Subject: Long-range uncrewed underwater vehicle, 20 a year

Hello,

We survey and watch large sea areas for government customers. We need a battery-powered uncrewed underwater vehicle that stays out for days and can be worked by a small crew. Please design it together with its transport cradle. We expect to build 20 a year.

It has to work down to 2,000 m, cover 500 km at 1.5 m/s on one charge, and reach 2.5 m/s. It carries two separate dry payloads of 60 kg, each up to 230 mm across and 600 mm long. It must be able to sink, hold its depth and rise with the propeller stopped, and report by satellite once it is up.

If control is lost, or one dry compartment floods, it must still come up by itself. Whatever brings it up must not endanger anyone on deck or on the road.

Vehicle, cradle and payloads travel in a 40-foot container, through a door 2,340 mm wide and 2,280 mm high. Together they may be 9 m long and weigh 3 t. Allow for shocks of 2 g, and for days on deck in full sun. Two of our 12 V, 1,100 kg winches go on each cradle; each bolts down with four M10 screws, 60 by 100 mm apart. One winch line pulls up to 10.8 kN. Mooring and towing lines pull up to 2 kN in any direction.

Charging and data transfer happen on deck, without opening the hull. A full charge may take two days.

We aim at a build cost of 450,000 euros for vehicle and cradle, without payloads. We have a boatyard workshop for machining, welding and laminating, and the usual suppliers around it: foundries, forges, moulders, extruders, plate and tube shops, printers and electronics assemblers.

Regards,
Head of Operations

**Design reasoning**

**What the mission demands**

- Pressure: 2,000 m of sea is 20 MPa. I proof-test the housings at 30, with plugs instead of the valves and sensors that are rated for 25.
- Energy: with a drag coefficient of 0.15 on a 1 m hull, drag at 1.5 m/s is 0.5 × 1,025 × 1.5² × 0.785 × 0.15 = 136 N. That is 204 W, or 370 W electrical at 55% efficiency. Sensors and computers add about 80 W.
- Handling: 10.8 kN on a winch eye, 2 kN on mooring and towing points, 2 g on the road.

**1. Keep the sea out of small tubes, not out of the hull**

A 1 m aluminium pressure hull, stressed like the tubes below, needs a 61 mm wall. It weighs 484 kg a metre, so 4 m of it takes two thirds of the 3 t. I choose a free-flooding hull around nine sealed tubes.

All nine share a 296 mm outside diameter and a 260 mm seal seat, so one O-ring size and one family of caps serve them. With 6061-T6 instead of titanium, this is the main answer to the cost aim. At the thinnest wall the bore sees 2 × 20 × 148² / (148² − 130²) = 175 MPa, against a yield of about 276.

**2. Hull size**

Eight of the housings lie in pairs, low down, and reach 386 mm from the hull's axis. A 0.8 m hull with a 14 mm skin has exactly 386 mm inside, with nothing left for a frame. I take 1 m by 7.8 m. Foam lies high and housings low, which keeps it upright. The foam is syntactic, 0.40 kg/L and rated for 20 MPa, about 1,340 L by estimate.

**3. Four packs**

Each pack has three 4.6 kWh modules. Three packs give 41.4 / 0.45 = 92 h, or 497 km: just short. Four give 55.2 kWh and about 660 km. Two go in the nose to balance the tail. Each feeds the 48 V bus through a 40 A fuse; together they allow 160 A against a peak of 138.

**4. Skins that grow in the sun**

The eight half shells are 14 mm ABS, formed over plugs. ABS weighs almost nothing in water, and four plugs, each for both halves of a section, suit 20 sets a year better than laying up 160 shells by hand. In full sun they grow 2.6 mm a metre more than the frame. Middle screws anchor each long shell; the others slide ±3.5 mm in slots. The worst girth seam closes 5.8 of its 6 mm.

**5. A frame that carries both ends**

Sliding shells carry no bending, and only the rollers under the parallel section bear the hull. So nine diagonals a side turn rails and lower stringers into trusses. The frame is mostly 12 mm 5052 plate, laser cut, notched together and welded: no dies or moulds, and the notches locate the parts. Sections bolt together with M10.

**6. Changing depth with the propeller stopped**

A piston driven by a screw would face 20 MPa × 0.0531 m² = 1.06 MN. Instead, a 0.25 cm³ sea-water pump fills or empties each hard tank: 0.25 × 20 / 2π / 0.8 = 1.0 N m, which its 400 W motor gives. A free piston parts water from air. ±240 mm of stroke in two tanks gives ±25 L, in 15 minutes from the middle. Normally closed valves hold the water, so no brake is needed.

A 60 kg stack of stainless plates slides ±250 mm in the keel to set the pitch. Its Tr24 × 5 screw locks itself.

**7. Steering**

Four fins stand at 45°. At zero helm they stay inside the hull's width, and the lower tips hang about 280 mm over the deck; a lower fin in an upright cross would hang at 100.

- Load: 400 N a fin. With the pressure centre at 40% of the chord, 37 mm behind the stock, this needs 15 N m.
- Drive: 0.128 N m × 156 × 0.75 = 15 N m, with 35 at the peak. At full load the two bushes carry 3.4 kN together, and their friction adds up to 3.4 kN × 12.5 mm × 0.15 = 6 N m; the peak covers that for short moves.
- Stock: 25 mm of 316. At the first pin hole in its 20 mm tang, 400 N × 135 mm gives about 140 MPa, against 205.

The same oil-filled servo, geared 36:1, drives the trim screw. Oil at sea pressure spares its seals and lets its walls stay thin.

**8. Propulsion**

A frameless motor turns the propeller directly: 45 N m at 600 rpm is 2.8 kW. This avoids a gearbox. An angular-contact pair takes the 600 N thrust. A rolling diaphragm keeps the oil just above sea pressure. A fixed ring guards the blades.

**9. Coming home after a failure**

Full tanks and a flooded payload housing make the vehicle 14 + 38 = 52 kg heavy. The steel drop weight weighs 81 kg, 70 in water. A permanent magnet holds it until a pulse in either of two coils cancels the magnet. The controller has one coil. A rescue unit with its own housing, battery and clock has the other. The magnet holds without power, so a flooded electronics housing and a flat rescue battery would together leave the weight on. The rescue unit must therefore also fire under water when its battery falls to 21 V, or 3.5 V a cell. Its board must step that up to the coil's 24 V (neither is in the model yet): 40 W / 21 V / 0.9 = 2.1 A, of the 3 A allowed, and a pulse of one second takes 0.012 of the battery's 24 Wh. Each coil is fed through a pressure switch that closes at 3 m, so a stray pulse cannot drop the weight on deck. A transit screw holds it on the road.

**10. Deck and cradle**

Winch eyes and tow pins screw into 50 mm deep beams in the nose frame, not into the skin. Charging socket and magnetic switch lie under one cap on the tail. The antenna stands in a fairing on the nose. The cradle is welded from 6061 sections, with bought rollers in bent brackets.

**How each family is made**

- Ribs, saddles, stringers, diagonals: laser-cut plate; threads for shell screws are tapped after welding.
- Housings: drawn tube, bored at the ends; the two tanks are bored right through. Caps, servo and thruster bodies: turned 6061. All are hard anodised.
- Propeller: investment cast A356; blades thicken from 3.5 mm at the tip toward the hub, so that they freeze inward. Ring: sand cast, thickest at the parting.
- Fins: acetal, milled. Stubs, fairing, hatch and servo seats: PA12, sintered, as 20 to 80 a year pay for no mould.
- Shafts and deck fittings: 316.
- Bought: motors, reducers, pumps, valves, bearings, seals, battery modules, sensors, connectors, rollers.

**Cables and hoses**

Long cables run between housings and foam to the electronics housing. Servo leads run in 16 mm oil-filled hoses. Rack and rear cap meet at a blind-mate connector, so no lead is plugged in blind.

**Order of assembly**

1. Weld the frames; build and vacuum-test the housings.
2. Fit trim unit, main batteries and electronics to the main frame.
3. Bolt on the middle frame and slide in the tanks from the front; then bolt on the nose and fit sensors, rescue unit, and nose and payload housings.
4. Bolt on the tail with its thruster, then its shells with the fin servos; plug these in while the main section is open.
5. Fit foam, the other shells, hatch, tow pins, winch eyes, ring, propeller and fins.

For service, an upper shell and its foam come off, and the straps free a battery or payload housing. The tanks come out only with the nose unbolted, and the electronics with the tail unbolted.

**Check against the brief**

- 20 a year: not shown until the workshop's hours are counted; the main tooling is plugs, a casting pattern, a wax die and jigs.
- 2,000 m: to be tested. Tubes see 175 MPa and the mouths of the dry motor cans about 215, but cap ports reach about 265 of 276 MPa locally, and will yield a little at 30 MPa. The can mouths would yield there too, but close by 0.1 mm first and then bear on the spigots inside them. Whether the ports' seal faces stay flat must be worked out first; if not, the 60 mm caps must be thicker.
- 500 km and 2.5 m/s: to be tested; about 660 km expected, and 1.7 kW at 2.5 m/s.
- Payloads: room met, 258 mm bore and 710 mm between caps; their mounting, on two M10 threads in a cap, is to be tested with 60 kg.
- Depth control without propeller: to be tested in water.
- Satellite: to be tested; the antenna's top should stand about 130 mm out of the water.
- Coming up by itself: 18 kg in hand; release to be tested. With the trigger and step-up added, the rescue unit fires while its battery can still give the pulse. Its 21 V is to be tested with cold, aged cells; a weak cell may end a dive early, and a low battery runs the beacon for hours instead of a day. If both release batteries fail at once without warning, or run flat at the surface, the weight stays on. This is open: add a release that needs no power, or ask the buyer whether such a double failure counts.
- Safe on deck and road: met for the weight; the magnet holds 3,500 N against 800 N of weight, switches block its coils, and the transit screw backs it on the road. Not shown for the tanks' air: it pushes a cap out with 32 kN when a tank is full, and with up to 37 kN, or 4.6 kN on each M6 screw, before the relief valve opens at 7 bar. The screws' grade and threads are still to be checked.
- Size: met; 8.13 m long of 9, 1.34 wide of 2.34, 1.30 high of 2.28.
- Winches: mounting met; two fit on the bow arm, with M10 holes 60 by 100 mm apart.
- 3 t: the allowance is 2.2 t for vehicle and cradle. My sum of the parts is higher, about 2.6 t with payloads, so the allowance must rise. Within the limit; to be weighed.
- 2 g: to be tested. I estimate 75 MPa in welded bars allowed 80, and 11 mm of tail sag at rest. This is the frame's weak spot: calculate its welds in full before release, and deepen the stringers if they pass 80.
- Sun: to be tested; only 0.2 mm is left in the tightest seam. Trimming a formed shell can use that up, so the girth seams must be widened. The batteries' heat on deck is not worked out yet.
- Lines: all points to be proof-pulled; the winch-eye beam sees 64 of 80 MPa from the pull along the hull. The line runs about 16° aside, and its 3 kN across must be added to that sum.
- Charge: met; 55.2 kWh at 48 V and 40 A takes 29 h of the 48 allowed. Data leave by the same socket.
- Cost: not costed; the parts must be priced against the 450,000 euros before release. Common housings, aluminium, cut plate and one servo design serve it.

design.py (build123d, millimetres) builds the pieces and their assembly, and ends with product, the parts list, where each made piece names the folder of its shop programs. Part 1 of 5:

FILE: design.py
"""Speartooth large uncrewed underwater vehicle, on its roller cradle.

A free-flooding shell in four sections covers welded frames, sealed housings and foam.
x is the station aft of the nose. A clock angle runs about the hull's axis, from the top toward -y.
"""

import math
from functools import cache
from typing import NamedTuple

from build123d import *


# ---------------------------------------------------------------- hull
AXIS_Z = 760
HULL_R = 500
NOSE_END, MIDDLE_END, MAIN_END, TAIL_END = 2230, 4230, 6650, 7480
AFTERBODY_ARC = 13300  # the skin joins the offsets of the lines plan by short cones
WALL = 14
SEAM, GIRTH_SEAM, TAIL_SEAM = 4, 6, 1
# In the sun a shell grows 2.6 mm a metre more than its frame. Its middle screws anchor it; the others are drawn to 1.5 N m
# and slide in countersunk slots, and the girth seams take up the growth
ANCHOR_REACH, SHELL_SLIDE, SHELL_SINK = 200, 3.5, 14
SECTIONS = {"Nose": (0, NOSE_END - GIRTH_SEAM / 2), "Middle": (NOSE_END + GIRTH_SEAM / 2, MIDDLE_END - GIRTH_SEAM / 2),
            "Main": (MIDDLE_END + GIRTH_SEAM / 2, MAIN_END - SEAM), "Tail": (MAIN_END + TAIL_SEAM / 2, TAIL_END - TAIL_SEAM)}
SCREW_CLOCK, ROLLER_CLOCK = 30, 35  # the screw rows, from the crown; the cradle's side rollers, from the keel
SCREW_ROWS = {"Nose": range(275, NOSE_END, 185), "Middle": range(NOSE_END + 100, MIDDLE_END, 200),
              "Main": range(MIDDLE_END + 150, MAIN_END, 200), "Tail": (6780, 7160, 7260, 7360)}
# Each lower shell is also screwed down close under the seam. Pins in its edge hold the edge of the upper one
SEAM_SCREWS = {"Nose": (420, 800, 1130, 1520, 1820), "Middle": (2330, 2630, 3130, 3680, 4110), "Main": (4320, 4780, 5130, 5660, 6080, 6530), "Tail": (6760, 6940, 7260)}
SEAM_PIN_D, SEAM_PIN_L, SEAM_PIN_AFT, SEAM_PIN_PLAY = 6, 40, 60, 0.5
FLOOD_D = 25  # flood holes along the keel
FLOOD_HOLES = {"Nose": (420, 1400, 1720, 2080), "Middle": (2450, 2980, 3520, 3880), "Main": (4560, 5000, 5400, 6000), "Tail": (6800, 7200)}
VENT_X, HATCH_VENT_X, VENT_D, VENT_BORE, VENT_RIM = 800, 6775, 10, 8, (14, 1)  # ferrules in the crown let the air out
FAIRING_X, FAIRING_L, FAIRING_W, FAIRING_H = 1250, 195, 72, 88
EYE_X, EYE_SPAN, EYE_ROD, EYE_H, EYE_FOOT_D, EYE_FOOT_TOP, EYE_FOOT_H = 6045, 90, 20, 90, 36, 26, 28
TOW_X, TOW_CLOCK, TOW_D = 2090, 97, 38
WINCH_EYE_X, WINCH_EYE_CLOCK, WINCH_EYE_H, WINCH_EYE_R, WINCH_EYE_WIRE, WINCH_EYE_SEAT = 1860, 122, 36, 26, 8, 40
HATCH_X, HATCH_L, HATCH_W, HATCH_LAP, HATCH_SCREWS = 6830, 244, 164, 22, 20
PORT_X, PORT_CLOCK, PORT_D, PORT_CAP_D, PORT_BOSS_D, PORT_SCREWS = 6725, 63, 124, 84, 28, 12
CHARGING_X, CHARGING_D, CHARGING_BOSS_D, CHARGING_L = 30, 20, 25, 60  # the charging and data socket, in a well under the port cap
CHARGING_WELL, CONTACT_D, CONTACT_L = 26, 12, 15  # a dummy plug seals its contacts for the dive
COVER_T = 3

# ---------------------------------------------------------------- frames, of marine aluminium plate
PLATE = 12
SLOT = PLATE + 0.2
SHELL_GAP, RIB_GAP = 0.2, 0.6
STRINGER_DEPTH, TAIL_STRINGER_DEPTH = 60, 25
STRINGER_CLOCKS = (SCREW_CLOCK, -SCREW_CLOCK, 180 - ROLLER_CLOCK, ROLLER_CLOCK - 180)  # the lower two and the keel bar bear on the rollers
TAIL_STRINGER_CLOCKS = (SCREW_CLOCK, -SCREW_CLOCK, 180 - SCREW_CLOCK, SCREW_CLOCK - 180)
RAIL_CLOCKS, KEEL_CLOCKS, TAIL_RAIL_CLOCKS = (90, -90), (180,), (80, -80, 100, -100)
SEAM_LUG, SEAM_LUG_MITRE = (30, 25, 20), 2  # length, height, depth
HAUL_THREAD, HAUL_BEAM, TOW_SEAT_R, EYE_WEB = 20, 50, 476, (400, 145, 6)  # tow pins and winch eyes screw into beams of the nose frame
EYE_PLATE, EYE_SEAT, EYE_SLOT = (140, 50, 20), 16, (152, 54)  # the mooring eye stands on an arch between the upper stringers
BOW_RIB_X, SENSOR_RIB_X, NOSE_RIB_X, MAIN_RIB_X, TAIL_RIB_X, BULKHEAD_X, LUG_END = 200, 610, 1210, 5540, 7020, 7390, 6800
BAY_RIB_X = (NOSE_END + MIDDLE_END - PLATE) / 2
FRAMES = {"Nose": (BOW_RIB_X, NOSE_END), "Middle": (NOSE_END, MIDDLE_END), "Main": (MIDDLE_END, MAIN_END), "Tail": (MAIN_END, BULKHEAD_X + PLATE)}
RIB_WEB, HORN = 100, 40
JOINT_BOLTS, JOINT_BOLT_R, TAIL_BOLT_R, TAIL_OPENING_R = 12, 464, 246, 205
RAIL_BOLT_Y, RAIL_BOLT_Z = 450, 30  # bolts close over and under each rail take its pull across a joint
DIAGONAL_LANDS, DIAGONAL_INSET, DIAGONAL_SNIPE = (40, 24), 40, 8  # an end's reach along bar and rib, its depth under the skin, and the tip cut off for a weld bead
SHELF_Z, SHELF_W = -170, 280
TRIM_WEIGHT, ANODE, BLOCK_SPAN = (300, 70, 60), (240, 50, 25), 180  # length, width, height
DOPPLER_X, DOPPLER_D, MAGNET_D, MAGNET_H = 770, 130, 150, 55
WEIGHT_X, WEIGHT_D, WEIGHT_H = 1040, 280, 165  # 70 kg in water; a flooded housing and full tanks together make the vehicle 52 kg heavy
BOLT_ROOM, FOAM_PAD_D, FOAM_PAD_L, FOAM_PAD_R, TAIL_PAD_R = 18, 30, 20, 404, 211  # the foam goes in past the joint bolts, against rubber pads
# The foam stands clear of stringers, ribs, weld beads and shell. Hollow rubber strips bridge any gap from 3 to 9, as the welded frame may leave it.
FOAM_GAP, FOAM_STRIP = 6, (100, 20, 9)  # length, width, free height; a stock section with 1.5 mm walls, drawn plain
FOAM_APEX = PLATE + 2 * FOAM_GAP  # where the two flanks of a block would meet, over the hull's axis
# From, to, inner radius and wedges to a block. The loaded vehicle is 12 kg light with its pistons at mid stroke, and lies level when it is neutral.
FOAM_BAYS = {"Bow": (SENSOR_RIB_X + PLATE + FOAM_GAP, NOSE_RIB_X - FOAM_GAP, 135, 1),
             "Nose": (NOSE_RIB_X + PLATE + FOAM_GAP, NOSE_END - PLATE - BOLT_ROOM, 80, 1),
             "Bay": (NOSE_END + PLATE + BOLT_ROOM, BAY_RIB_X - FOAM_GAP, 80, 1),
             "Main": (MIDDLE_END + PLATE + BOLT_ROOM, MAIN_RIB_X - FOAM_GAP, 120, 2),
             "Aft": (MAIN_RIB_X + PLATE + FOAM_GAP, MAIN_END - PLATE - BOLT_ROOM, 125, 2)}

# ---------------------------------------------------------------- pressure housings, for 20 MPa and half as much again
TUBE_R, SEAT_R, TUBE_BORE_R, TUBE_L, LONG_TUBE_L, SEAT_L = 148, 130, 129, 760, 940, 30
CAP_FLANGE, CAP_SPIGOT, CAP_BOLT_R = 35, 25, 139
CORD, GROOVE_R, GROOVE_W, CAP_GROOVES = 5, 125.8, 6, (4, 14)  # two O-rings 251 x 5, squeezed 16%
PORT_THREAD, PORT_PITCH, PORT_CIRCLE, PLUG_L = 16, 1.5, 100, 55  # ports for M16 x 1.5 bulkhead connectors
POWER_THREAD, POWER_STEM = 24, 24  # M24 x 1.5, for the thruster's three phases
TWIN_Y, TWIN_Z, SINGLE_Z = 185, -150, -90
LINER_T, STRAP_W, STRAP_T, STRAP_BEND, STRAP_DROP, STRAP_FOOT, STRAP_BOLT_Y = 3, 30, 3, 3, 12, 182, 168
LINER_SQUEEZE = 0.6  # a soft ribbed profile, which gives at 0.5 kN of strap tension; drawn plain
SADDLE_R = TUBE_R + LINER_T
NOSE_TUBE_X, TANK_X, PAYLOAD_TUBE_X, MAIN_TUBE_X, ELECTRONICS_TUBE_X = 1290, 2285, 3345, 4350, 5720
SADDLE_INSET = 130
TANK_SADDLES, PAYLOAD_SADDLES, AFT_SADDLES = ((x + SADDLE_INSET, x + TUBE_L - SADDLE_INSET) for x in (TANK_X, PAYLOAD_TUBE_X, ELECTRONICS_TUBE_X))
NOSE_SADDLES = (NOSE_TUBE_X + SADDLE_INSET, 2 * TOW_X - NOSE_END)  # the tow pins stand midway between the rear one and the joint ring
CAP_ANODE, CAN_ANODE = (40, 20, 8, 12), (20, 10, 6, 6)  # diameter, height, thread and its length
MODULES, MODULE_R, MODULE_L, MODULE_WAY, MODULE_WAY_R, TIE_Y, SPACER_L = 3, 128.5, 205, 85, 15, 95, 70
LEAK_BOARD, LEAK_HOLES, LEAK_Y, BOARD_T = (50, 24), 40, -113, 1.6
RACK_Y, RACK_T, RACK_W, RACK_END, RACK_TAB, RACK_LIP, RACK_BEND = -60, 3, 200, 640, (110, 55), 22, 3
CONTROLLER, CONTROLLER_AT, POST_L = (110, 180), (38, 395), 10
CONTROLLER_HOLES, SOCKET_X, SOCKET_PITCH = [(x, y) for x in (22, -22) for y in (75, 30, -30, -75)], 41, 15
DOCK, DOCK_Y, THRUSTER_DRIVE, THRUSTER_DRIVE_Y = (100, 36), -58, (100, 100, 55), 20

# ---------------------------------------------------------------- buoyancy units and trim mass
# Each cylinder is a hard tank. A pump moves sea water in or out at any depth; a free piston parts it from air at 1.5 to 7 bar, and shows the level.
# The water lies just ahead of the centre of buoyancy: flooding dips the bow, and emptying lifts it and its antenna.
STROKE, PISTON_L, PISTON_WALL = 480, 100, 12
PISTON_Z = CAP_SPIGOT + STROKE / 2
PUMP_R, PUMP_L, PUMP_FLANGE, PUMP_BOLT_R, PUMP_SEAT_R, PUMP_SEAT_L, PUMP_MOTOR_L, PUMP_SHAFT_D, VALVE_Y = 34, 68, 8, 40, 24, 12, 132, 8, 85
PIPE_D, PIPE_WALL, PIPE_BEND, PUMP_PORT_Z, PUMP_BOSS = 6, 1, 15, 50, 36  # seamless tube for 400 bar, from the sea valve to the pump
UNION_L, UNION_STUD, UNION_SOCKET = 26, 12, 15
NUT_FLANGE = 12
MAIN_SADDLES = (4410, 5230)
TRIM_Z, TRIM_TRAVEL, TRIM_LEAD, TRIM_PLATES, TRIM_PLATE_T, TRIM_ROD_Y, TRIM_ROD_D, TRIM_TIE = -350, 500, 5, 10, 20, 110, 25, (55, 35)
TRIM_SPAN = MAIN_SADDLES[1] - MAIN_SADDLES[0] - PLATE
TRIM_L = (TRIM_PLATES + 2) * TRIM_PLATE_T
# Rods and screw are held at the rear saddle and slide in bushes of the front one, so the welded span may be 3 off either way
ROD_SHORT, ROD_BUSH_L, SPAN_PLAY = 6, 18, 4
BUFFER_L = (TRIM_SPAN - ROD_BUSH_L - SPAN_PLAY - TRIM_L - TRIM_TRAVEL) / 2
TRIM_START = TRIM_SPAN - BUFFER_L - TRIM_TRAVEL / 2 - TRIM_L
COUPLING_D, COUPLING_L, COUPLING_BORE, COUPLING_SEAT = 32, 68, 16, 20  # universal joint to DIN 808, between servo and lead screw

# ---------------------------------------------------------------- rescue unit; z = 0 at the can's rim
# It has a housing, battery, board, pressure switch and release coil of its own. Its bare screws bond it to the frame and its anodes.
RESCUE_AT, RESCUE_R, RESCUE_T, RESCUE_PORT_Y, RESCUE_FLOOR, RESCUE_CELLS_L, RESCUE_WAY = (685, -75), 50, 28, 16, -4, 85, 12
RESCUE_SOCKETS = {"BATTERY": (-12.5, 0), "SWITCH": (-11, 11), "MAGNET": (-8, -11), "JUNCTION": (12.5, 0)}

# ---------------------------------------------------------------- servo, shared by fins and trim mass; z = 0 at the can's rim
RATIO, TRIM_RATIO = 156, 36
HEAD_R, HEAD_W, HEAD_T, HEAD_BOLT_X, NECK_R, NECK_STEP, BUSH_R, BUSH_L, SEAL_L, RECESS_R = 58, 86, 8, 50, 19, 57, 16, 23, 4, 24
NECK_TIP_R, NECK_END, NECK_BUSH_R, NECK_BUSH_L, NECK_BUSH_Z = 16, 82, 14, 20, 60  # the outer bush lies far up in the stub, close to the fin
SPIGOT_L, SPIGOT_R, CAN_THREAD, CAN_PITCH, CAN_R = 20, 37, 72, 1.5, 41
CANS = {"Servo can": (122, 12), "Piston can": (164, 16)}  # depth and floor: one is full of oil; the pump motor's is dry, and bears the sea's pressure
SERVO_ELBOW, THRUSTER_ELBOW, OUTLET = (16, 20, 24, 15, 4), (24, 34, 44, 23, 5), 26  # spigot, body, height, half the span of its two screws, their size
REDUCER_L, REDUCER_FLANGE, REDUCER_BOLT_R, MOTOR_L, MOTOR_R, OUTPUT_D = 58, 6, 30, 26, 26, 12
MOTOR_Z = -SPIGOT_L - REDUCER_L
SERVO_BOARD_D, SERVO_HOLES, SERVO_POST, MOTOR_PADS = 66, 44, 5, (0, -6.5)
SERVO_BOARD_Z = MOTOR_Z - MOTOR_L - SERVO_POST
STOCK_D, COLLAR_R, STOCK_HUB_R, CROSS_PIN_D, CROSS_PIN_Z, STOP_R, STOP_ANGLE = 25, 15, 19, 6, -12, 22, 35

# ---------------------------------------------------------------- fins; r is measured from the hull's axis
FIN_X, FIN_CLOCKS, FIN_TRAVEL = 6950, (45, -45, 135, -135), 30
FIN_ROOT_R, FIN_TIP_R, FIN_GAP, SERVO_R = 280, 660, 3, 178
FIN_ROOT, FIN_TIP = (-160, 250, 44), (58, 192, 31)  # leading edge from the stock, chord, thickness
SEAT_CLOCK, SEAT_EAR = 15, 22  # a screw on each side of the stub holds the servo's seat
FIN_EDGE = 2  # a blunt trailing edge
TANG_D, TANG_L, FIN_PINS = 20, 105, (55, 90)  # the stock's tang and its two cross pins
STUB_ROWS = ((FIN_ROOT_R - FIN_GAP, *FIN_ROOT), (250, -174, 280, 54), (222, -192, 322, 68), (180, -225, 392, 96))  # r, then as above

# ---------------------------------------------------------------- thruster; z = 0 at the bulkhead
THRUSTER_R, STATOR_R, ROTOR_R, STATOR_L, STATOR_END = 78, 70, 44, 180, -75
THRUSTER_FLANGE, THRUSTER_SPIGOT, THRUSTER_TUBE_L, BELL_L = 24, 26, 277, 40
PILOT_R, PILOT_L = 71, 13  # the tube is wider where its screws pass, so that the O-rings go by their holes untouched
BEARING_Z = -THRUSTER_FLANGE - THRUSTER_SPIGOT
THRUST_BEARING, FRONT_BEARING, WET_BEARING = (35, 72, 17), (25, 52, 15), (30, 47, 9)  # bore, outside and width to ISO 15: 7207, 6205, 6906
FLOAT_GAP = 2  # the front bearing slides in its seat, against a wave spring
BELL_Z = -THRUSTER_FLANGE - THRUSTER_TUBE_L
SNOUT_R, SNOUT_L, SEAL_Z, THRUSTER_BOLT_R, HUB_BOLT_R = 50, 190, 40, 64, 40
SHAFT_D, PROPELLER_BORE, KEY = 30, 25, (8, 7, 50)  # parallel key to DIN 6885
# The diaphragm rolls 9 mm each way, for 50 cm3 of oil; the 0.9 l in the motor swell by 25 when hot, and shrink by 20 cold and deep
COMPENSATOR_R, COMPENSATOR_L, COMPENSATOR_BOLT_R, DIAPHRAGM_T, CONVOLUTION, PUSHER_R, PUSHER_L = 46, 50, 60, 2, 10, 40, 22
SPRING, SPRING_FREE, SPRING_COILS = (3.5, 44, 38), 56, 4  # wire, outside, fitted length

# ---------------------------------------------------------------- stern
HUB_END, HUB_END_R = 7600, 66
RING_X, RING_L, RING_R, RING_BORE_R, RING_CREST, RING_NOSE_R, RING_TAIL_R = 7610, 190, 262, 240, 80, 255, 249
STRUT_X, STRUT_SWEEP, STRUT_CHORD, STRUT_T = 7545, 34, 48, 11
PROPELLER_X, PROPELLER_HUB_R, PROPELLER_HUB_L, CONE_L = 7604, 36, 76, 50
BLADES, BLADE_PITCH, BLADE_RAKE, BLADE_START, BLADE_FILLET = 3, 380, 20, 15, 3
# Radius, chord, thickness. Each blade thickens steadily toward the hub, so that it freezes from the tip inward
BLADE_ROWS = ((28, 52, 19), (70, 68, 13), (115, 80, 8.5), (160, 76, 6.5), (200, 60, 5), (234, 30, 3.5))

# ---------------------------------------------------------------- cradle; its far side mirrors the near one
ROLLER_BEAMS = (1930, 2630, 3330, *range(4030, 6900, 350))
SLEEPERS, SLEEPER, SLEEPER_L = (700, 1550, 2500, 4200, 5600, 6500), 60, 1280
RAIL_X, RAIL_Y, RAIL_W, RAIL_H, RAIL_WALL = (960, 6960), 445, 70, 100, 6
SKID_X, SKID_Y, SKID_W, SKID_H, GUIDE_END = (600, 5950), 578, 60, 40, 6950
BEAM, BEAM_H, BEAM_WALL, BEAM_TOP, BOX_WALL = 50, 80, 6, 150, 4
SIDE_ROLLER, KEEL_ROLLER, SPINDLE_D, SPINDLE_HEAD = (120, 110), (70, 180), 16, (24, 10)  # diameter, length
BRACKET_T, SPINDLE_PLAY, GUSSET_T = 10, 0.6, 6
# Steps, posts and brackets are tumbled. These bars, the rails, bow knees and bow gussets are too long for that; a file breaks their cut edges
FILED_BARS, EDGE_BREAK = ("Sleeper", "Skid", "Guide rail", "Bow beam", "Bow arm"), 0.3
ROLLER_GIVE = 0.5  # the hull presses its rollers in so far
WHEEL_STATIONS, WHEEL_D, WHEEL_STUD = (5995, 6665, 6885), 120, 24  # wheels, rollers and winches are each one solid
WHEEL_BLOCK, WHEEL_REACH = (50, 50, 30), 33  # it is bolted to the guide rail, and holds its wheel in the cradle rail's channel
GUIDE_HOLES, BLACK_ROLLERS, SKID_BEVEL = (6085, 6140, 6190, 6785, 6840), (5780, 6480), 55
BOW_X, BOW_W, BOW_ARM_L, STEP_L, WINCHES = SLEEPERS[0], 160, 1000, 180, (-70, -250)
WINCH_BOLTS, ARM_WALL, WINCH_PLATE = [(x, y) for x in (-30, 30) for y in (-50, 50)], 8, (290, 136, 10)  # the plate lies inside the arm
KNEE_L, KNEE_T, KNEE_TOE = 380, 10, 10
BRACE_START, BRACE_ANGLE, BRACE_L = (750, 245), 23, 580
POSTS, SKID_POST_L, STAY_X, STAY = (2395, 4400), 240, 6440, (50, 10, 100)
CHAIN_X, CHAIN_LINKS, CHAIN_PITCH, CHAIN_WIRE, CHAIN_BEND = 5645, 9, 35, 6, 8  # its links are one solid


# ================================================================ shapes and features
def tan(angle):
    return math.tan(math.radians(angle))


def polar(r, angle):
    return r * math.cos(math.radians(angle)), r * math.sin(math.radians(angle))


def pitch_circle(r, count, first=0):
    return [polar(r, first + k * 360 / count) for k in range(count)]


@cache
def lines_plan(inset):
    """Offsets (station, radius) of the hull, so far under its skin: an elliptical nose, a parallel middle and one arc."""
    offsets = []
    for k in (0, *range(4, 37)):
        t = math.pi / 2 * (k / 36) ** 2
        normal = Vector(-HULL_R * math.cos(t), NOSE_END * math.sin(t)).normalized()
        offsets.append((NOSE_END * (1 - math.cos(t)) - inset * normal.X, HULL_R * math.sin(t) - inset * normal.Y))
    for k in range(26):
        t = math.asin(k * 140 / AFTERBODY_ARC)
        offsets.append((MIDDLE_END + (AFTERBODY_ARC - inset) * math.sin(t), HULL_R - AFTERBODY_ARC + (AFTERBODY_ARC - inset) * math.cos(t)))
    return offsets


def hull_radius(x, inset=0):
    (x0, r0), (x1, r1) = next(pair for pair in zip(lines_plan(inset), lines_plan(inset)[1:]) if x <= pair[1][0])
    return max(r0 + (r1 - r0) * (x - x0) / (x1 - x0), 0)


def hull_line(start, end, inset=0):
    start = max(start, inset)
    return [(start, hull_radius(start, inset)), *(p for p in lines_plan(inset) if start < p[0] < end), (end, hull_radius(end, inset))]


def hull_band(start, end, outer, inner):
    """The strip between two depths under the skin, in the XY plane."""
    return Face(Wire.make_polygon(hull_line(start, end, inner) + hull_line(start, end, outer)[::-1]))


def hull_slope(x):
    return math.degrees(math.atan((hull_radius(x + 0.5) - hull_radius(x - 0.5))))


def on_hull(x, clock=0, height=0):
    """A place on the skin, with z square to it."""
    return Rot(clock, 0, 0) * Pos(x, 0, hull_radius(x)) * Rot(0, -hull_slope(x), 0) * Pos(0, 0, height)


def round_patch(x, clock, length, width, count):
    """Places on the skin, evenly round an oval."""
    spots = [(x + u * length / 2, v * width / 2) for u, v in pitch_circle(1, count, 180 / count)]
    return [on_hull(u, clock + math.degrees(math.asin(v / hull_radius(u)))) for u, v in spots]


def chamfered(corners):
    """An outline from corners (a, b), or (a, b, chamfer)."""
    points = []
    for k, corner in enumerate(corners):
        here = Vector(*corner[:2])
        if len(corner) == 2:
            points.append(corner)
            continue
        for other in (corners[k - 1], corners[(k + 1) % len(corners)]):
            point = here + (Vector(*other[:2]) - here).normalized() * corner[2]
            points.append((point.X, point.Y))
    return points


def half_section(corners):
    """The sketch of a turned piece, from corners (radius, z)."""
    return Face(Wire.make_polygon([(r, 0, z) for r, z in chamfered(corners)]))


def ring_section(bore, outside, length, chamfer=0):
    edge = (chamfer,) if chamfer else ()
    return [(bore / 2, 0, *edge * bool(bore)), (outside / 2, 0, *edge), (outside / 2, length, *edge), (bore / 2, length, *edge * bool(bore))]


def groove(r, root, z, width):
    return [(r, z), (root, z), (root, z + width), (r, z + width)]


def foil_half(u, chord, thickness, edge):
    """Half the thickness of a NACA four-digit section at the share u of its chord, with a blunt trailing edge."""
    return 5 * thickness * (0.2969 * u**0.5 - 0.126 * u - 0.3516 * u**2 + 0.2843 * u**3 - 0.1036 * u**4) + edge / 2 * u


def foil_points(nose, chord, thickness, edge, count=12):
    """From the trailing edge round the nose and back."""
    shares = [(k / count) ** 2 for k in range(count + 1)]
    side = [(nose + u * chord, foil_half(u, chord, thickness, edge)) for u in shares]
    return side[::-1] + [(x, -y) for x, y in side[1:]]


def foil(z, nose, chord, thickness):
    points = [Vector(x, y, z) for x, y in foil_points(nose, chord, thickness, FIN_EDGE)]
    return Face(Wire([Edge.make_spline(points, parameters=list(range(len(points)))), Edge.make_line(points[-1], points[0])]))


COARSE = {3: 0.5, 4: 0.7, 5: 0.8, 6: 1, 8: 1.25, 10: 1.5, 12: 1.75, 16: 2, 20: 2.5}
CLEARANCE = {3: 3.4, 4: 4.5, 5: 5.5, 6: 6.6, 8: 9, 10: 11, 12: 13, 16: 17, 20: 21}
FLIP = Rot(0, 180, 0)
UP = (Align.CENTER, Align.CENTER, Align.MIN)


class Drilling(NamedTuple):
    """A hole from a place whose z points out of the work. depth is that of the full diameter."""
    place: Location
    d: float
    depth: float
    thread: float = 0
    pitch: float = 0
    countersink: float = 0
    reamed: bool = False


def on_top(points, z):
    return [Pos(x, y, z) for x, y in points]


def on_bottom(points, z):
    return [Pos(x, y, z) * FLIP for x, y in points]


def on_side(r, z, angles):
    return [Rot(0, 0, angle) * Pos(r, 0, z) * Rot(0, 90, 0) for angle in angles]


def plain(places, d, depth, countersink=0):
    return [Drilling(place, d, depth, countersink=countersink) for place in places]


def reamed(places, d, depth):
    return [Drilling(place, d, depth, reamed=True) for place in places]


def tapped(places, d, thread, depth=None, pitch=None):
    pitch = pitch or COARSE[d]
    return [Drilling(place, d, depth or thread + 3 * pitch, thread, pitch) for place in places]


def cutters(drillings):
    """What the drills and taps take away."""
    solids = []
    for place, d, depth, thread, pitch, countersink, _ in drillings:
        r, core = d / 2, (d - pitch) / 2
        mouth = [(countersink / 2 + 2, 2), (r, r - countersink / 2)] if countersink else [(r, 2)]
        step = [(r, -thread), (core, -thread)] if thread else []
        foot = [(core, -depth)] if thread < depth else []
        section = half_section([(0, 2), *mouth, *step, *foot, (0, -depth - core * tan(31))])
        solids.append(place * Solid.revolve(section, 360, Axis.Z))
    return solids


def turned(corners, drillings=()):
    with BuildPart() as part:
        revolve(half_section(corners), Axis.Z)
        if drillings:
            add(cutters(drillings), mode=Mode.SUBTRACT)
    return part.part


def plate(outline, thickness=PLATE, drillings=()):
    with BuildPart() as part:
        extrude(outline, thickness, dir=(0, 0, 1))
        if drillings:
            add(cutters(drillings), mode=Mode.SUBTRACT)
    return part.part


def make_block(size, drillings):
    with BuildPart() as block:
        Box(*size, align=UP)
        add(cutters(drillings), mode=Mode.SUBTRACT)
    return block.part


# ================================================================ shells, crown up
FIN_AXIS = Pos(FIN_X, 0, 0)
SERVO_BOLTS = [(-HEAD_BOLT_X, 0), (HEAD_BOLT_X, 0)]
SEAT_SCREWS = [on_hull(FIN_X, side * SEAT_CLOCK) for side in (1, -1)]
FAIRING_BOLTS = [on_hull(FAIRING_X + 38), on_hull(FAIRING_X + FAIRING_L - 20)]
ANTENNA_X, TRANSDUCER_X = FAIRING_X + 72, FAIRING_X + 130
EYE_PLACE = on_hull(EYE_X)
EYE_LEGS = [(-EYE_SPAN / 2, 0), (EYE_SPAN / 2, 0)]
HATCH_PLACES = round_patch(HATCH_X, 0, HATCH_L - HATCH_LAP, HATCH_W - HATCH_LAP, HATCH_SCREWS)
HATCH_VENT = on_hull(HATCH_VENT_X, 0, COVER_T)
PORT_PLACES = round_patch(PORT_X, PORT_CLOCK, PORT_D - 16, PORT_D - 16, PORT_SCREWS)
PORT_PLACE = on_hull(PORT_X, PORT_CLOCK)
CHARGING_PLACE = PORT_PLACE * Pos(CHARGING_X, 0)
EYE_BEAM_SPAN = (NOSE_SADDLES[0] + PLATE, NOSE_SADDLES[1])
EYE_BEAM_ENDS = [hull_radius(x, WALL + 2) for x in EYE_BEAM_SPAN]
EYE_BEAM_SLOPE = math.degrees(math.atan2(EYE_BEAM_ENDS[1] - EYE_BEAM_ENDS[0], EYE_BEAM_SPAN[1] - EYE_BEAM_SPAN[0]))
EYE_BEAM_R = EYE_BEAM_ENDS[0] + (WINCH_EYE_X - EYE_BEAM_SPAN[0]) * tan(EYE_BEAM_SLOPE)
TOW_SHANK, SLEEVE_L = round(hull_radius(TOW_X) - TOW_SEAT_R), math.ceil(hull_radius(WINCH_EYE_X) - EYE_BEAM_R)
# The seats of tow pins and winch eyes, on their beams
TOW_SEATS = [Rot(side * TOW_CLOCK, 0, 0) * Pos(TOW_X, 0, TOW_SEAT_R) * Rot(0, 0, 90 - 90 * side) for side in (1, -1)]
WINCH_SEATS = [Rot(side * WINCH_EYE_CLOCK, 0, 0) * Pos(WINCH_EYE_X, 0, EYE_BEAM_R) * Rot(0, -EYE_BEAM_SLOPE, 0) for side in (1, -1)]
KEEL_UP = Rot(180, 0, 0)
SEAM_DROP = (PLATE + SEAM_LUG[1]) / 2
WINDOWS = {("Nose", "lower"): [(DOPPLER_X, DOPPLER_D + 10, DOPPLER_D + 10), (WEIGHT_X, WEIGHT_D + 10, WEIGHT_D + 10)],
           ("Main", "upper"): [(EYE_X - 1, *EYE_SLOT)],  # the shell goes on over the eye
           ("Tail", "upper"): [(HATCH_X, HATCH_L - 2 * HATCH_LAP, HATCH_W - 2 * HATCH_LAP)]}


def sag(x, across, inset=0):
    """How far the hull's curve falls away, so far to one side."""
    r = hull_radius(x, inset)
    return r - math.sqrt(r**2 - across**2)


def at_seam(x, side, depth):
    """A place beside the seam, so far under the skin at the seam; its y points away from the seam."""
    return on_hull(x, side * 90, -depth) * Rot(0, 0, 90 - 90 * side) * Pos(0, SEAM_DROP)


def shell_rows(section, half):
    """(station, place) of each screw, row by row. The lower half has its rows in the lower stringers, and two more at its edges"""
    rows = lambda stations, clock: [[(x, on_hull(x, side * clock)) for x in stations] for side in (1, -1)]
    if half == "upper":
        return rows(SCREW_ROWS[section], SCREW_CLOCK)
    if section == "Tail":
        return rows(SCREW_ROWS[section], SCREW_CLOCK) + rows(SEAM_SCREWS[section], TAIL_RAIL_CLOCKS[0])
    return rows(SCREW_ROWS[section][::2], ROLLER_CLOCK) + [[(x, at_seam(x, side, sag(x, SEAM_DROP))) for x in SEAM_SCREWS[section]] for side in (1, -1)]


def shell_screws(section, half):
    return [place for row in shell_rows(section, half) for _, place in row]


def slides(section, x):
    """Whether a screw at this station needs a slot. Those of the short tail lie close enough together."""
    return section != "Tail" and abs(x - (SCREW_ROWS[section][0] + SCREW_ROWS[section][-1]) / 2) > ANCHOR_REACH


def shell_slots(section, half):
    """The places of the slots, row by row; x runs along each."""
    return [[place for x, place in row if slides(section, x)] for row in shell_rows(section, half)]


def seam_pins(section):
    """Places on a shell's edge; x runs along it."""
    stations = [x + SEAM_PIN_AFT for x in SEAM_SCREWS[section]]
    return [Pos(x, side * hull_radius(x, WALL / 2), SEAM / 2) * Rot(0, 0, side * hull_slope(x)) * FLIP for side in (1, -1) for x in stations]


def pin_slots(section):
    """The sunlit upper half also slides on the lower one's pins."""
    return seam_pins(section) * (section != "Tail")


def radially(x, clock=0):
    return Rot(clock, 0, 0) * Pos(x, 0, hull_radius(x) + 5)


def shell_drillings(section, half):
    through = WALL + 4
    anchors = [place for row in shell_rows(section, half) for x, place in row if not slides(section, x)]
    holes = plain(anchors, CLEARANCE[6], through, countersink=SHELL_SINK)
    if half == "lower":
        holes += plain([on_hull(x, 12) for x in FLOOD_HOLES[section]], FLOOD_D, through)
        holes += plain(seam_pins(section), SEAM_PIN_D, (SEAM_PIN_L - SEAM) / 2)
    elif not pin_slots(section):
        holes += plain(seam_pins(section), SEAM_PIN_D + SEAM_PIN_PLAY, SEAM_PIN_L / 2)
    if section == "Tail":
        for clock in FIN_CLOCKS[:2]:
            holes += plain([radially(FIN_X, clock)], 2 * NECK_R + 0.5, 2 * through)
            holes += plain([radially(FIN_X + x, clock) for x, _ in SERVO_BOLTS], CLEARANCE[6], 2 * through)
            holes += plain([Rot(clock, 0, 0) * place for place in SEAT_SCREWS], CLEARANCE[6], through, countersink=SHELL_SINK)
    match section, half:
        case "Nose", "upper":
            holes += plain(FAIRING_BOLTS, CLEARANCE[6], through) + plain([radially(ANTENNA_X), radially(TRANSDUCER_X)], 20, 2 * through)
            holes += plain([on_hull(VENT_X)], VENT_D, through)
        case "Nose", "lower":
            for seats, height, d in ((TOW_SEATS, TOW_SHANK, TOW_D), (WINCH_SEATS, SLEEVE_L, WINCH_EYE_SEAT)):
                holes += plain([KEEL_UP * seat * Pos(0, 0, height) for seat in seats], d + 2 * SHELL_SLIDE, through)
        case "Tail", "upper":
            holes += plain(HATCH_PLACES + PORT_PLACES, 3.3, through) + plain([PORT_PLACE], PORT_BOSS_D + 1, through) + plain([CHARGING_PLACE], CHARGING_BOSS_D + 1, through)
    return holes


def slot_cutters(places, d, depth, countersink=0):
    """Each slot is drilled at both ends, and routed between them."""
    with BuildPart() as slot:
        with BuildSketch(Plane.XY.offset(2)):
            SlotCenterToCenter(2 * SHELL_SLIDE, d)
        extrude(amount=-depth - 2)
        if countersink:
            for z, width in ((2, countersink + 4), ((d - countersink) / 2, d)):
                with BuildSketch(Plane.XY.offset(z)):
                    SlotCenterToCenter(2 * SHELL_SLIDE, width)
            loft(ruled=True)
    return [place * slot.part for place in places]


@cache
def make_shell(section, half):
    with BuildPart() as shell:
        revolve(hull_band(*SECTIONS[section], 0, WALL), Axis.X, 180)
        split(bisect_by=Plane.XY.offset(SEAM / 2))
        slots = slot_cutters(sum(shell_slots(section, half), []), CLEARANCE[6], WALL + 4, SHELL_SINK)
        slots += slot_cutters(pin_slots(section) * (half == "upper"), SEAM_PIN_D + SEAM_PIN_PLAY, SEAM_PIN_L / 2)
        add(cutters(shell_drillings(section, half)) + slots, mode=Mode.SUBTRACT)
        for x, length, width in WINDOWS.get((section, half), []):
            with BuildSketch(), Locations((x, 0)):
                Circle(length / 2) if length == width else Ellipse(length / 2, width / 2)
            extrude(amount=HULL_R, mode=Mode.SUBTRACT)
    return shell.part


def hull_layer(start, end, outer, inner):
    return Solid.revolve(hull_band(start, end, outer, inner), 180, Axis.X)


# ================================================================ fittings on the skin
FAIRING_FOOT = hull_radius(FAIRING_X)
CAMERA_PLACE = Pos(FAIRING_X, 0, FAIRING_FOOT + 28) * Rot(0, -90, 0)
CAMERA, ANTENNA, TRANSDUCER = (24, 30), (48, 36), (40, 58)  # diameter, length
ANTENNA_Z, TRANSDUCER_Z = FAIRING_FOOT + 40, FAIRING_FOOT + 24  # the modem's transducer looks out of the fairing's top, flush with it
INSERT_D, INSERT_L = 8, 12.7  # the hole for a heat-set insert M6, and its length
FAIRING_INSERTS = [place * Pos(0, 0, 0.5) * FLIP for place in FAIRING_BOLTS]


def make_fairing():
    z = FAIRING_FOOT
    with BuildPart() as fairing:
        with BuildSketch(Plane.XZ.shift_origin((FAIRING_X, 0, z))) as side:
            Polygon((0, -10), (FAIRING_L + 10, -10), (FAIRING_L - 15, FAIRING_H - 12), (12, FAIRING_H + 4), (0, 45), align=None)
            fillet(side.vertices().sort_by(Axis.Y)[-1], 30)
        extrude(amount=FAIRING_W / 2, both=True)
        with BuildSketch(Plane.XY.offset(z - 10)) as plan:
            with Locations((FAIRING_X, 0)):
                Polygon((0, -18), (38, -FAIRING_W / 2), (FAIRING_L + 10, -26), (FAIRING_L + 10, 26), (38, FAIRING_W / 2), (0, 18), align=None)
            fillet(plan.vertices().group_by(Axis.X)[1], 40)
        extrude(amount=2 * FAIRING_H, mode=Mode.INTERSECT)
        with BuildSketch(Plane.YZ.shift_origin((0, 0, z))):
            Trapezoid(FAIRING_W + 36, FAIRING_H + 14, 70, align=(Align.CENTER, Align.MIN))
            with Locations((0, -10)):
                Rectangle(FAIRING_W + 36, 20)
        extrude(amount=FAIRING_X + 2 * FAIRING_L, mode=Mode.INTERSECT)
        add(hull_layer(FAIRING_X - 20, FAIRING_X + FAIRING_L + 30, 0, 40), mode=Mode.SUBTRACT)
        with Locations((ANTENNA_X, 0, z)):
            Cylinder(ANTENNA[0] / 2 + 0.1, ANTENNA_Z - z + ANTENNA[1], align=UP, mode=Mode.SUBTRACT)
        with Locations((TRANSDUCER_X, 0, TRANSDUCER_Z)):
            Cylinder(TRANSDUCER[0] / 2 + 0.1, FAIRING_H, align=UP, mode=Mode.SUBTRACT)
            Cylinder(10, FAIRING_H, mode=Mode.SUBTRACT)
        with Locations(CAMERA_PLACE):
            Cylinder(CAMERA[0] / 2 + 0.1, 2 * CAMERA[1], mode=Mode.SUBTRACT)
            Cylinder(4, 2 * (ANTENNA_X - FAIRING_X), mode=Mode.SUBTRACT)  # way for the camera's lead
        with Locations(FAIRING_INSERTS):
            Cylinder(INSERT_D / 2, 2 * (INSERT_L + 2), mode=Mode.SUBTRACT)
    return fairing.part


def make_hatch():
    span = (HATCH_X - HATCH_L, HATCH_X + HATCH_L)
    with BuildPart() as hatch:
        with BuildSketch(), Locations((HATCH_X, 0)):
            Ellipse(HATCH_L / 2, HATCH_W / 2)
        extrude(amount=HULL_R)
        add(hull_layer(*span, -COVER_T, 0), mode=Mode.INTERSECT)
        add(cutters(plain([place * Pos(0, 0, COVER_T) for place in HATCH_PLACES], 4.6, 2 * COVER_T) + plain([HATCH_VENT], VENT_D, 2 * COVER_T)), mode=Mode.SUBTRACT)
    return hatch.part


VENT = [(VENT_BORE / 2, -WALL), (VENT_D / 2 - 0.05, -WALL), (VENT_D / 2 - 0.05, 0), (VENT_RIM[0] / 2, 0), (VENT_RIM[0] / 2, VENT_RIM[1], 0.5), (VENT_BORE / 2, VENT_RIM[1])]


def make_vent():
    return turned(VENT)


PORT_TOP = COVER_T + 1
PORT_SOCKET_D, PORT_SOCKET_L, PORT_STEM, GLAND_R, GLAND_L = 22, 52, 35, 9, 10
PORT_SOCKET = [(0, 0), (PORT_SOCKET_D / 2, 0), (PORT_SOCKET_D / 2, PORT_SOCKET_L), (GLAND_R + 0.6, PORT_SOCKET_L), (GLAND_R, PORT_SOCKET_L - 1.6),
               (GLAND_R, PORT_SOCKET_L - GLAND_L), (0, PORT_SOCKET_L - GLAND_L)]
PORT_DRILLINGS = tapped(on_top([(0, 0)], PORT_SOCKET_L), 16, PORT_SOCKET_L, PORT_SOCKET_L)


def make_port_socket():
    return turned(PORT_SOCKET, PORT_DRILLINGS)


def make_port_bezel():
    back = PORT_PLACE.inverse()
    with BuildPart() as bezel:
        Cylinder(PORT_D / 2, 40)
        add(back * Rot(PORT_CLOCK, 0, 0) * hull_layer(PORT_X - PORT_D, PORT_X + PORT_D, -COVER_T, 0), mode=Mode.INTERSECT)
        with BuildPart():
            with Locations((0, 0, -10)):
                Cylinder(PORT_CAP_D / 2 + 1, 10 + PORT_TOP, align=UP)
            add(back * Rot(PORT_CLOCK, 0, 0) * hull_layer(PORT_X - PORT_D, PORT_X + PORT_D, -1, 30), mode=Mode.SUBTRACT)
        with Locations((0, 0, PORT_TOP - PORT_SOCKET_L)):
            Cylinder(PORT_BOSS_D / 2, PORT_SOCKET_L - 1, align=UP)
        Cylinder(PORT_SOCKET_D / 2 + 0.1, 3 * PORT_SOCKET_L, mode=Mode.SUBTRACT)
        with Locations((CHARGING_X, 0, PORT_TOP - PORT_SOCKET_L)):
            Cylinder(CHARGING_BOSS_D / 2, PORT_SOCKET_L - 1, align=UP)
            Cylinder(CHARGING_D / 2 + 0.1, 3 * PORT_SOCKET_L, mode=Mode.SUBTRACT)
        add(cutters(plain([back * place * Pos(0, 0, COVER_T) for place in PORT_PLACES], 4.6, 2 * COVER_T)), mode=Mode.SUBTRACT)
    return bezel.part


# The cap carries the magnet that switches the vehicle on. A pin key turns it. An O-ring, squeezed 20% in the socket's plain mouth, keeps it from working loose
PORT_GROOVE = (-6.4, 2.8)  # its lower side, its width
PORT_CAP = [(0, 5 - PORT_STEM), (4, 5 - PORT_STEM), (4, -PORT_STEM), (8, -PORT_STEM, 1), *groove(8, 6.5, -GLAND_L - 2, 3)[:3], (GLAND_R - 0.1, 1 - GLAND_L, 0.5),
            *groove(GLAND_R - 0.1, GLAND_R - 1.6, *PORT_GROOVE), (GLAND_R - 0.1, 0), (PORT_CAP_D / 2, 0), (PORT_CAP_D / 2, 5, 2), (0, 5)]
PORT_CAP_DRILLINGS = plain(on_top(pitch_circle(25, 2), 5), 4, 5)
HAUL_STEM = 35
TOW_PIN = [(0, -HAUL_STEM), (HAUL_THREAD / 2, -HAUL_STEM, 1.5), (HAUL_THREAD / 2, -4.5), (8.2, -4.5), (8.2, 0), (TOW_D / 2, 0),
           *((r, TOW_SHANK + z, *c) for r, z, *c in ((TOW_D / 2, 6), (11, 10), (11, 52), (TOW_D / 2, 58), (TOW_D / 2, 68, 3), (0, 68)))]
TOW_PIN_DRILLINGS = plain(on_side(11, TOW_SHANK + 44, [0]), 8, 22)  # for a tommy bar
# The sleeve is of the same stainless steel as its winch eye; the frame under it has the zinc anodes
EYE_SLEEVE = ring_section(CLEARANCE[HAUL_THREAD], WINCH_EYE_SEAT, SLEEVE_L)
EYE_LEG, EYE_THREAD = 66, 42
# Each leg has a welded conical foot, which takes a line's side pull past the thread
EYE_FOOT = [(EYE_ROD / 2 + 0.1, 0), (EYE_FOOT_D / 2, 0), (EYE_FOOT_D / 2, EYE_SEAT - 4), (EYE_FOOT_TOP / 2, EYE_FOOT_H), (EYE_ROD / 2 + 0.1, EYE_FOOT_H)]


def make_port_cap_disc():
    return turned(PORT_CAP, PORT_CAP_DRILLINGS)


def make_tow_pin():
    return turned(TOW_PIN, TOW_PIN_DRILLINGS)


def make_eye_sleeve():
    return turned(EYE_SLEEVE)


def make_eye():
    rise = EYE_H - EYE_ROD / 2 - EYE_SPAN / 2
    with BuildPart() as eye:
        with BuildLine(Plane.XZ) as path:
            Line((-EYE_SPAN / 2, -EYE_LEG), (-EYE_SPAN / 2, rise))
            CenterArc((0, rise), EYE_SPAN / 2, 180, -180)
            Line((EYE_SPAN / 2, rise), (EYE_SPAN / 2, -EYE_LEG))
        with BuildSketch(Plane.XY.offset(-EYE_LEG)), Locations(EYE_LEGS[0]):
            Circle(EYE_ROD / 2)
        sweep(path=path.wire())
    return eye.part


def make_eye_foot():
    return turned(EYE_FOOT)


def eye_plate_outline():
    with BuildSketch() as outline:
        RectangleRounded(*EYE_PLATE[:2], 10)
        with Locations(EYE_LEGS):
            Circle(CLEARANCE[EYE_ROD] / 2, mode=Mode.SUBTRACT)
    return outline.face()


def make_eye_plate():
    return plate(eye_plate_outline(), EYE_PLATE[2])


# ================================================================ frames
STRINGERS = {"Nose stringer": (*FRAMES["Nose"], SCREW_ROWS["Nose"]), "Middle stringer": (*FRAMES["Middle"], SCREW_ROWS["Middle"]),
             "Main stringer": (*FRAMES["Main"], SCREW_ROWS["Main"]), "Tail lug": (MAIN_END, LUG_END, SCREW_ROWS["Tail"][:1]),
             "Tail stringer": (TAIL_RIB_X, FRAMES["Tail"][1], SCREW_ROWS["Tail"][1:]),
             **{f"{section} rail": (*span, SEAM_SCREWS[section] * (section == "Tail")) for section, span in FRAMES.items()}}


def stringer_inset(x):
    return WALL + (STRINGER_DEPTH if x < MAIN_END else TAIL_STRINGER_DEPTH)


def stringer_outline(name):
    start, end, _ = STRINGERS[name]
    return hull_band(start, end, WALL + SHELL_GAP, stringer_inset(start))


def stringer_drillings(name):
    flat = Pos(0, 0, PLATE / 2) * Rot(-90, 0, 0)
    start, _, stations = STRINGERS[name]
    return tapped([flat * on_hull(x, 0, -WALL - SHELL_GAP) for x in stations], 6, 17, 21 if start < MAIN_END else 28)


@cache
def make_stringer(name):
    return plate(stringer_outline(name), drillings=stringer_drillings(name))


def least_radius(x, inset):
    return min(hull_radius(x, inset), hull_radius(x + PLATE, inset))


def rib_radius(x):
    return math.floor(2 * least_radius(x, WALL + RIB_GAP)) / 2

def rib_blank(x, clocks=STRINGER_CLOCKS + RAIL_CLOCKS):
    """A disc that fits the shell at this station, notched for the stringers. Its y points up."""
    with BuildSketch() as blank:
        Circle(rib_radius(x))
        with Locations([Rot(0, 0, clock) * Pos(0, least_radius(x, stringer_inset(x))) for clock in clocks]):
            Rectangle(SLOT, HULL_R, align=(Align.CENTER, Align.MIN), mode=Mode.SUBTRACT)
    return blank.face()


TAIL_CLOCKS = TAIL_STRINGER_CLOCKS + TAIL_RAIL_CLOCKS
NOSE_JOINT_HOLES = pitch_circle(JOINT_BOLT_R, JOINT_BOLTS, 15) + [(side * RAIL_BOLT_Y, RAIL_BOLT_Z) for side in (1, -1)]
JOINT_HOLES = NOSE_JOINT_HOLES + [(side * RAIL_BOLT_Y, -RAIL_BOLT_Z) for side in (1, -1)]  # at the nose, the tow beams cover these two
TAIL_JOINT_HOLES = pitch_circle(TAIL_BOLT_R, 6, 30)
THRUSTER_BOLTS = pitch_circle(THRUSTER_BOLT_R, 6, 30)
SONAR_BOLTS = [(-60, 0), (60, 0)]
ANTENNA_WAY = rib_radius(NOSE_RIB_X) - 32
# station, notches, radius of the opening, bolt holes, their size
RIBS = {"Bow rib": (BOW_RIB_X, STRINGER_CLOCKS + RAIL_CLOCKS, 30, SONAR_BOLTS, CLEARANCE[8]),
        "Sensor rib": (SENSOR_RIB_X, STRINGER_CLOCKS + RAIL_CLOCKS, rib_radius(SENSOR_RIB_X) - RIB_WEB, [], 0),
        "Nose rib": (NOSE_RIB_X, STRINGER_CLOCKS + RAIL_CLOCKS, rib_radius(NOSE_RIB_X) - RIB_WEB, [(0, ANTENNA_WAY)], 30),
        "Joint ring": (NOSE_END, STRINGER_CLOCKS + RAIL_CLOCKS + KEEL_CLOCKS, rib_radius(NOSE_END) - RIB_WEB, JOINT_HOLES, CLEARANCE[10]),
        "Main rib": (MAIN_RIB_X, STRINGER_CLOCKS + RAIL_CLOCKS, rib_radius(MAIN_RIB_X) - RIB_WEB, [], 0),
        "Main end ring": (MAIN_END - PLATE, STRINGER_CLOCKS + RAIL_CLOCKS, TAIL_OPENING_R - 20, TAIL_JOINT_HOLES, CLEARANCE[10]),
        "Tail ring": (MAIN_END, TAIL_CLOCKS, TAIL_OPENING_R, TAIL_JOINT_HOLES, CLEARANCE[10]),
        "Tail rib": (TAIL_RIB_X, TAIL_CLOCKS, 135, [], 0),
        "Thruster bulkhead": (BULKHEAD_X, TAIL_CLOCKS, SNOUT_R + 0.25, THRUSTER_BOLTS, CLEARANCE[8])}


def rib_outline(name):
    x, clocks, opening, bolts, d = RIBS[name]
    with BuildSketch() as rib:
        add(rib_blank(x, clocks))
        with BuildSketch(mode=Mode.SUBTRACT):
            Circle(opening)
            if x in (SENSOR_RIB_X, NOSE_RIB_X):  # a floor that carries the shelf
                with Locations((0, SHELF_Z + 15)):
                    Rectangle(2 * HULL_R, HULL_R, align=(Align.CENTER, Align.MAX), mode=Mode.SUBTRACT)
        if bolts:
            with Locations(bolts):
                Circle(d / 2, mode=Mode.SUBTRACT)
    return rib.face()


@cache
def make_rib(name):
    return plate(rib_outline(name))


SEAM_LUG_DRILLINGS = tapped([Pos()], 6, SEAM_LUG[2], SEAM_LUG[2])
HAUL_DRILLINGS = tapped([Pos()], HAUL_THREAD, HAUL_BEAM, HAUL_BEAM)
TOW_BEAM_L = NOSE_END - NOSE_SADDLES[1] - 2 * PLATE


def beside(height, angle, thickness):
    """How far to the side the near face of a radial bar lies, which leans by this angle, at a height over the hull's axis."""
    return height * tan(angle) - thickness / 2 / math.cos(math.radians(angle))


# One side of the tow beam is bevelled to lie on the rail
TOW_BEAM = [(-HAUL_BEAM / 2, 0), (-HAUL_BEAM / 2, -HAUL_BEAM), *((beside(TOW_SEAT_R + z, TOW_CLOCK - 90, PLATE), z) for z in (-HAUL_BEAM, 0))]
EYE_WEB_ANGLE = (STRINGER_CLOCKS[2] - WINCH_EYE_CLOCK) / 2
EYE_WEB_R = (EYE_WEB[1] - beside(0, EYE_WEB_ANGLE, HAUL_BEAM + PLATE)) / 2 / tan(EYE_WEB_ANGLE)


def make_seam_lug():
    length, height, depth = SEAM_LUG
    with BuildPart() as lug:
        Box(length, height, 2 * depth)
        split(bisect_by=Plane((0, 0, 0), z_dir=(0, tan(SEAM_LUG_MITRE), 1)), keep=Keep.BOTTOM)
        add(cutters(SEAM_LUG_DRILLINGS), mode=Mode.SUBTRACT)
    return lug.part


def make_tow_beam():
    with BuildPart() as beam:
        with BuildSketch(Plane.YZ):
            Polygon(*TOW_BEAM, align=None)
        extrude(amount=TOW_BEAM_L / 2, both=True)
        add(cutters(HAUL_DRILLINGS), mode=Mode.SUBTRACT)
    return beam.part


def eye_beam_ends(z):
    """Where the beam meets its two saddles, so far over its outer face."""
    return [(x - WINCH_EYE_X) / math.cos(math.radians(EYE_BEAM_SLOPE)) + z * tan(EYE_BEAM_SLOPE) for x in EYE_BEAM_SPAN]


def make_eye_beam():
    with BuildPart() as beam:
        with BuildSketch(Plane.XZ):
            Polygon(*((x, -HAUL_BEAM) for x in eye_beam_ends(-HAUL_BEAM)), *((x, 0) for x in eye_beam_ends(0)[::-1]), align=None)
        extrude(amount=HAUL_BEAM / 2, both=True)
        add(cutters(HAUL_DRILLINGS), mode=Mode.SUBTRACT)
    return beam.part


def eye_web_outline():
    with BuildSketch() as web:
        Rectangle(*EYE_WEB[:2])
    return web.face()


def make_eye_web():
    """It hands the winch's pull from the eye's beam to the stringer."""
    return plate(eye_web_outline(), EYE_WEB[2])


def eye_arch_outline():
    """y is the height over the skin at the eye."""
    top, (along, rise) = -EYE_SEAT - EYE_PLATE[2], polar(1, hull_slope(EYE_X))
    foot = lambda y: (beside(hull_radius(EYE_X) + y * along + rise * EYE_PLATE[2] / 2, SCREW_CLOCK, PLATE), y)
    side = [(60, top - 50), foot(top - 68), foot(top - 32), (60, top)]
    with BuildSketch() as arch:
        Polygon(*side, *((-x, y) for x, y in side[::-1]), align=None)
    return arch.face()


def make_eye_arch():
    return plate(eye_arch_outline(), EYE_PLATE[2])


TWINS, SINGLE = [(-TWIN_Y, TWIN_Z), (TWIN_Y, TWIN_Z)], [(0, SINGLE_Z)]
TRIM_RODS = [(-TRIM_ROD_Y, 0), (TRIM_ROD_Y, 0)]
ROD_BUSH_R, ROD_BUSH_BOLTS = 18, [(0, -29), (0, 29)]
SADDLES = {"Nose saddle front": (NOSE_SADDLES[0], TWINS), "Nose saddle rear": (NOSE_SADDLES[1], TWINS), "Bay saddle": (PAYLOAD_SADDLES[0], TWINS),
           "Main saddle front": (MAIN_SADDLES[0], TWINS), "Main saddle rear": (MAIN_SADDLES[1], TWINS),
           "Aft saddle front": (AFT_SADDLES[0], SINGLE), "Aft saddle rear": (AFT_SADDLES[1], SINGLE)}

# Where saddles carry a zinc anode or a trim weight; the weights come off when a payload is heavier
BLOCK_Z = {"Nose saddle front": TRIM_Z - 30, "Nose saddle rear": TRIM_Z - 30, "Bay saddle": TRIM_Z - 30, "Aft saddle front": TRIM_Z + 45}
BLOCK_BOLTS = [(-BLOCK_SPAN / 2, 0), (BLOCK_SPAN / 2, 0)]


def saddle_outline(name):
    x, seats = SADDLES[name]
    with BuildSketch() as saddle:
        add(rib_blank(x, STRINGER_CLOCKS[2:] + KEEL_CLOCKS * (name == "Bay saddle")))
        with Locations((0, -SLOT / 2)):
            Rectangle(2 * HULL_R, HULL_R, align=(Align.CENTER, Align.MIN), mode=Mode.SUBTRACT)
        with BuildSketch(mode=Mode.SUBTRACT):
            Circle(rib_radius(x) - HORN)
            with Locations((0, seats[0][1] - STRAP_DROP)):
                Rectangle(2 * HULL_R, HULL_R, align=(Align.CENTER, Align.MAX), mode=Mode.SUBTRACT)
        with Locations(seats):
            Circle(SADDLE_R, mode=Mode.SUBTRACT)
        if x in MAIN_SADDLES:
            with Locations((0, TRIM_Z)):
                Circle(NECK_R + 0.15, mode=Mode.SUBTRACT)
                with Locations(TRIM_RODS):
                    Circle(ROD_BUSH_R + 0.15 if x == MAIN_SADDLES[0] else CLEARANCE[8] / 2, mode=Mode.SUBTRACT)
        elif seats == TWINS:
            with Locations((0, TRIM_Z + 45)):
                Circle(35, mode=Mode.SUBTRACT)
        if name in BLOCK_Z:
            with Locations((0, BLOCK_Z[name])), Locations(BLOCK_BOLTS):
                Circle(CLEARANCE[10] / 2, mode=Mode.SUBTRACT)
    return saddle.face()


def saddle_drillings(name):
    x, seats = SADDLES[name]
    holes = tapped([Pos(y + side * STRAP_BOLT_Y, z - STRAP_DROP, PLATE / 2) * Rot(-90, 0, 0) for y, z in seats for side in (1, -1)], 6, 17)
    if x in MAIN_SADDLES:
        holes += tapped(on_top([(y, TRIM_Z) for y, _ in SERVO_BOLTS], PLATE), 6, PLATE, PLATE)
    if x == MAIN_SADDLES[0]:
        holes += tapped(on_top([(y, TRIM_Z + z) for y, _ in TRIM_RODS for _, z in ROD_BUSH_BOLTS], PLATE), 6, PLATE, PLATE)
    return holes


@cache
def make_saddle(name):
    return plate(saddle_outline(name), drillings=saddle_drillings(name))


# Diagonals make a truss of each rail and the stringer under it. It carries the ends that overhang the rollers, for the shells slide in their slots.
# The stations of the rib or saddle at a diagonal's top and at its foot
DIAGONALS = {"Nose diagonal": [NOSE_SADDLES[::-1]], "Tow diagonal": [(NOSE_SADDLES[1], NOSE_END - PLATE)],
             "Tank diagonal": [(TANK_SADDLES[0], NOSE_END)], "Bay diagonal": [TANK_SADDLES[::-1], PAYLOAD_SADDLES],
             "Payload diagonal": [(PAYLOAD_SADDLES[1], MIDDLE_END - PLATE)], "Joint diagonal": [(MAIN_SADDLES[0], MIDDLE_END)],
             "Main diagonal": [MAIN_SADDLES], "Aft diagonal": [(MAIN_SADDLES[1], MAIN_RIB_X)]}


def diagonal_ends(top, foot, side=1):
    """Where its inner face meets the rail, or the tow beam under it, and the stringer. Its square edges leave grooves for the welds, open to the outside."""
    upper, thickness = (TOW_CLOCK, HAUL_BEAM) if top < TOW_X < foot else (RAIL_CLOCKS[0], PLATE)
    ends = ((top + PLATE * (top < foot), upper, -thickness / 2), (foot + PLATE * (foot < top), STRINGER_CLOCKS[2], PLATE / 2))
    return [(Rot(side * clock, 0, 0) * Pos(x, side * flank, hull_radius(x, DIAGONAL_INSET))).position for x, clock, flank in ends]


def diagonal_outline(name):
    upper, lower = diagonal_ends(*DIAGONALS[name][0])
    run, rise = abs(upper.X - lower.X), math.hypot(upper.Y - lower.Y, upper.Z - lower.Z)
    end = chamfered([(run / 2, rise / 2 - DIAGONAL_LANDS[1]), (run / 2, rise / 2, DIAGONAL_SNIPE), (run / 2 - DIAGONAL_LANDS[0], rise / 2)])
    with BuildSketch() as diagonal:
        Polygon(*end, *((-x, -y) for x, y in end), align=None)
    return diagonal.face()


def make_diagonal(name):
    return plate(diagonal_outline(name))


SHELF_SPAN = (SENSOR_RIB_X + PLATE, NOSE_RIB_X)
JUNCTION_AT, MODEM_AT, RADIO_AT, UNIT_BOLTS = (900, 0), (1130, -80), (1130, 80), [(0, -35), (0, 35)]
RESCUE_BOLTS = [(y, x) for x, y in UNIT_BOLTS]
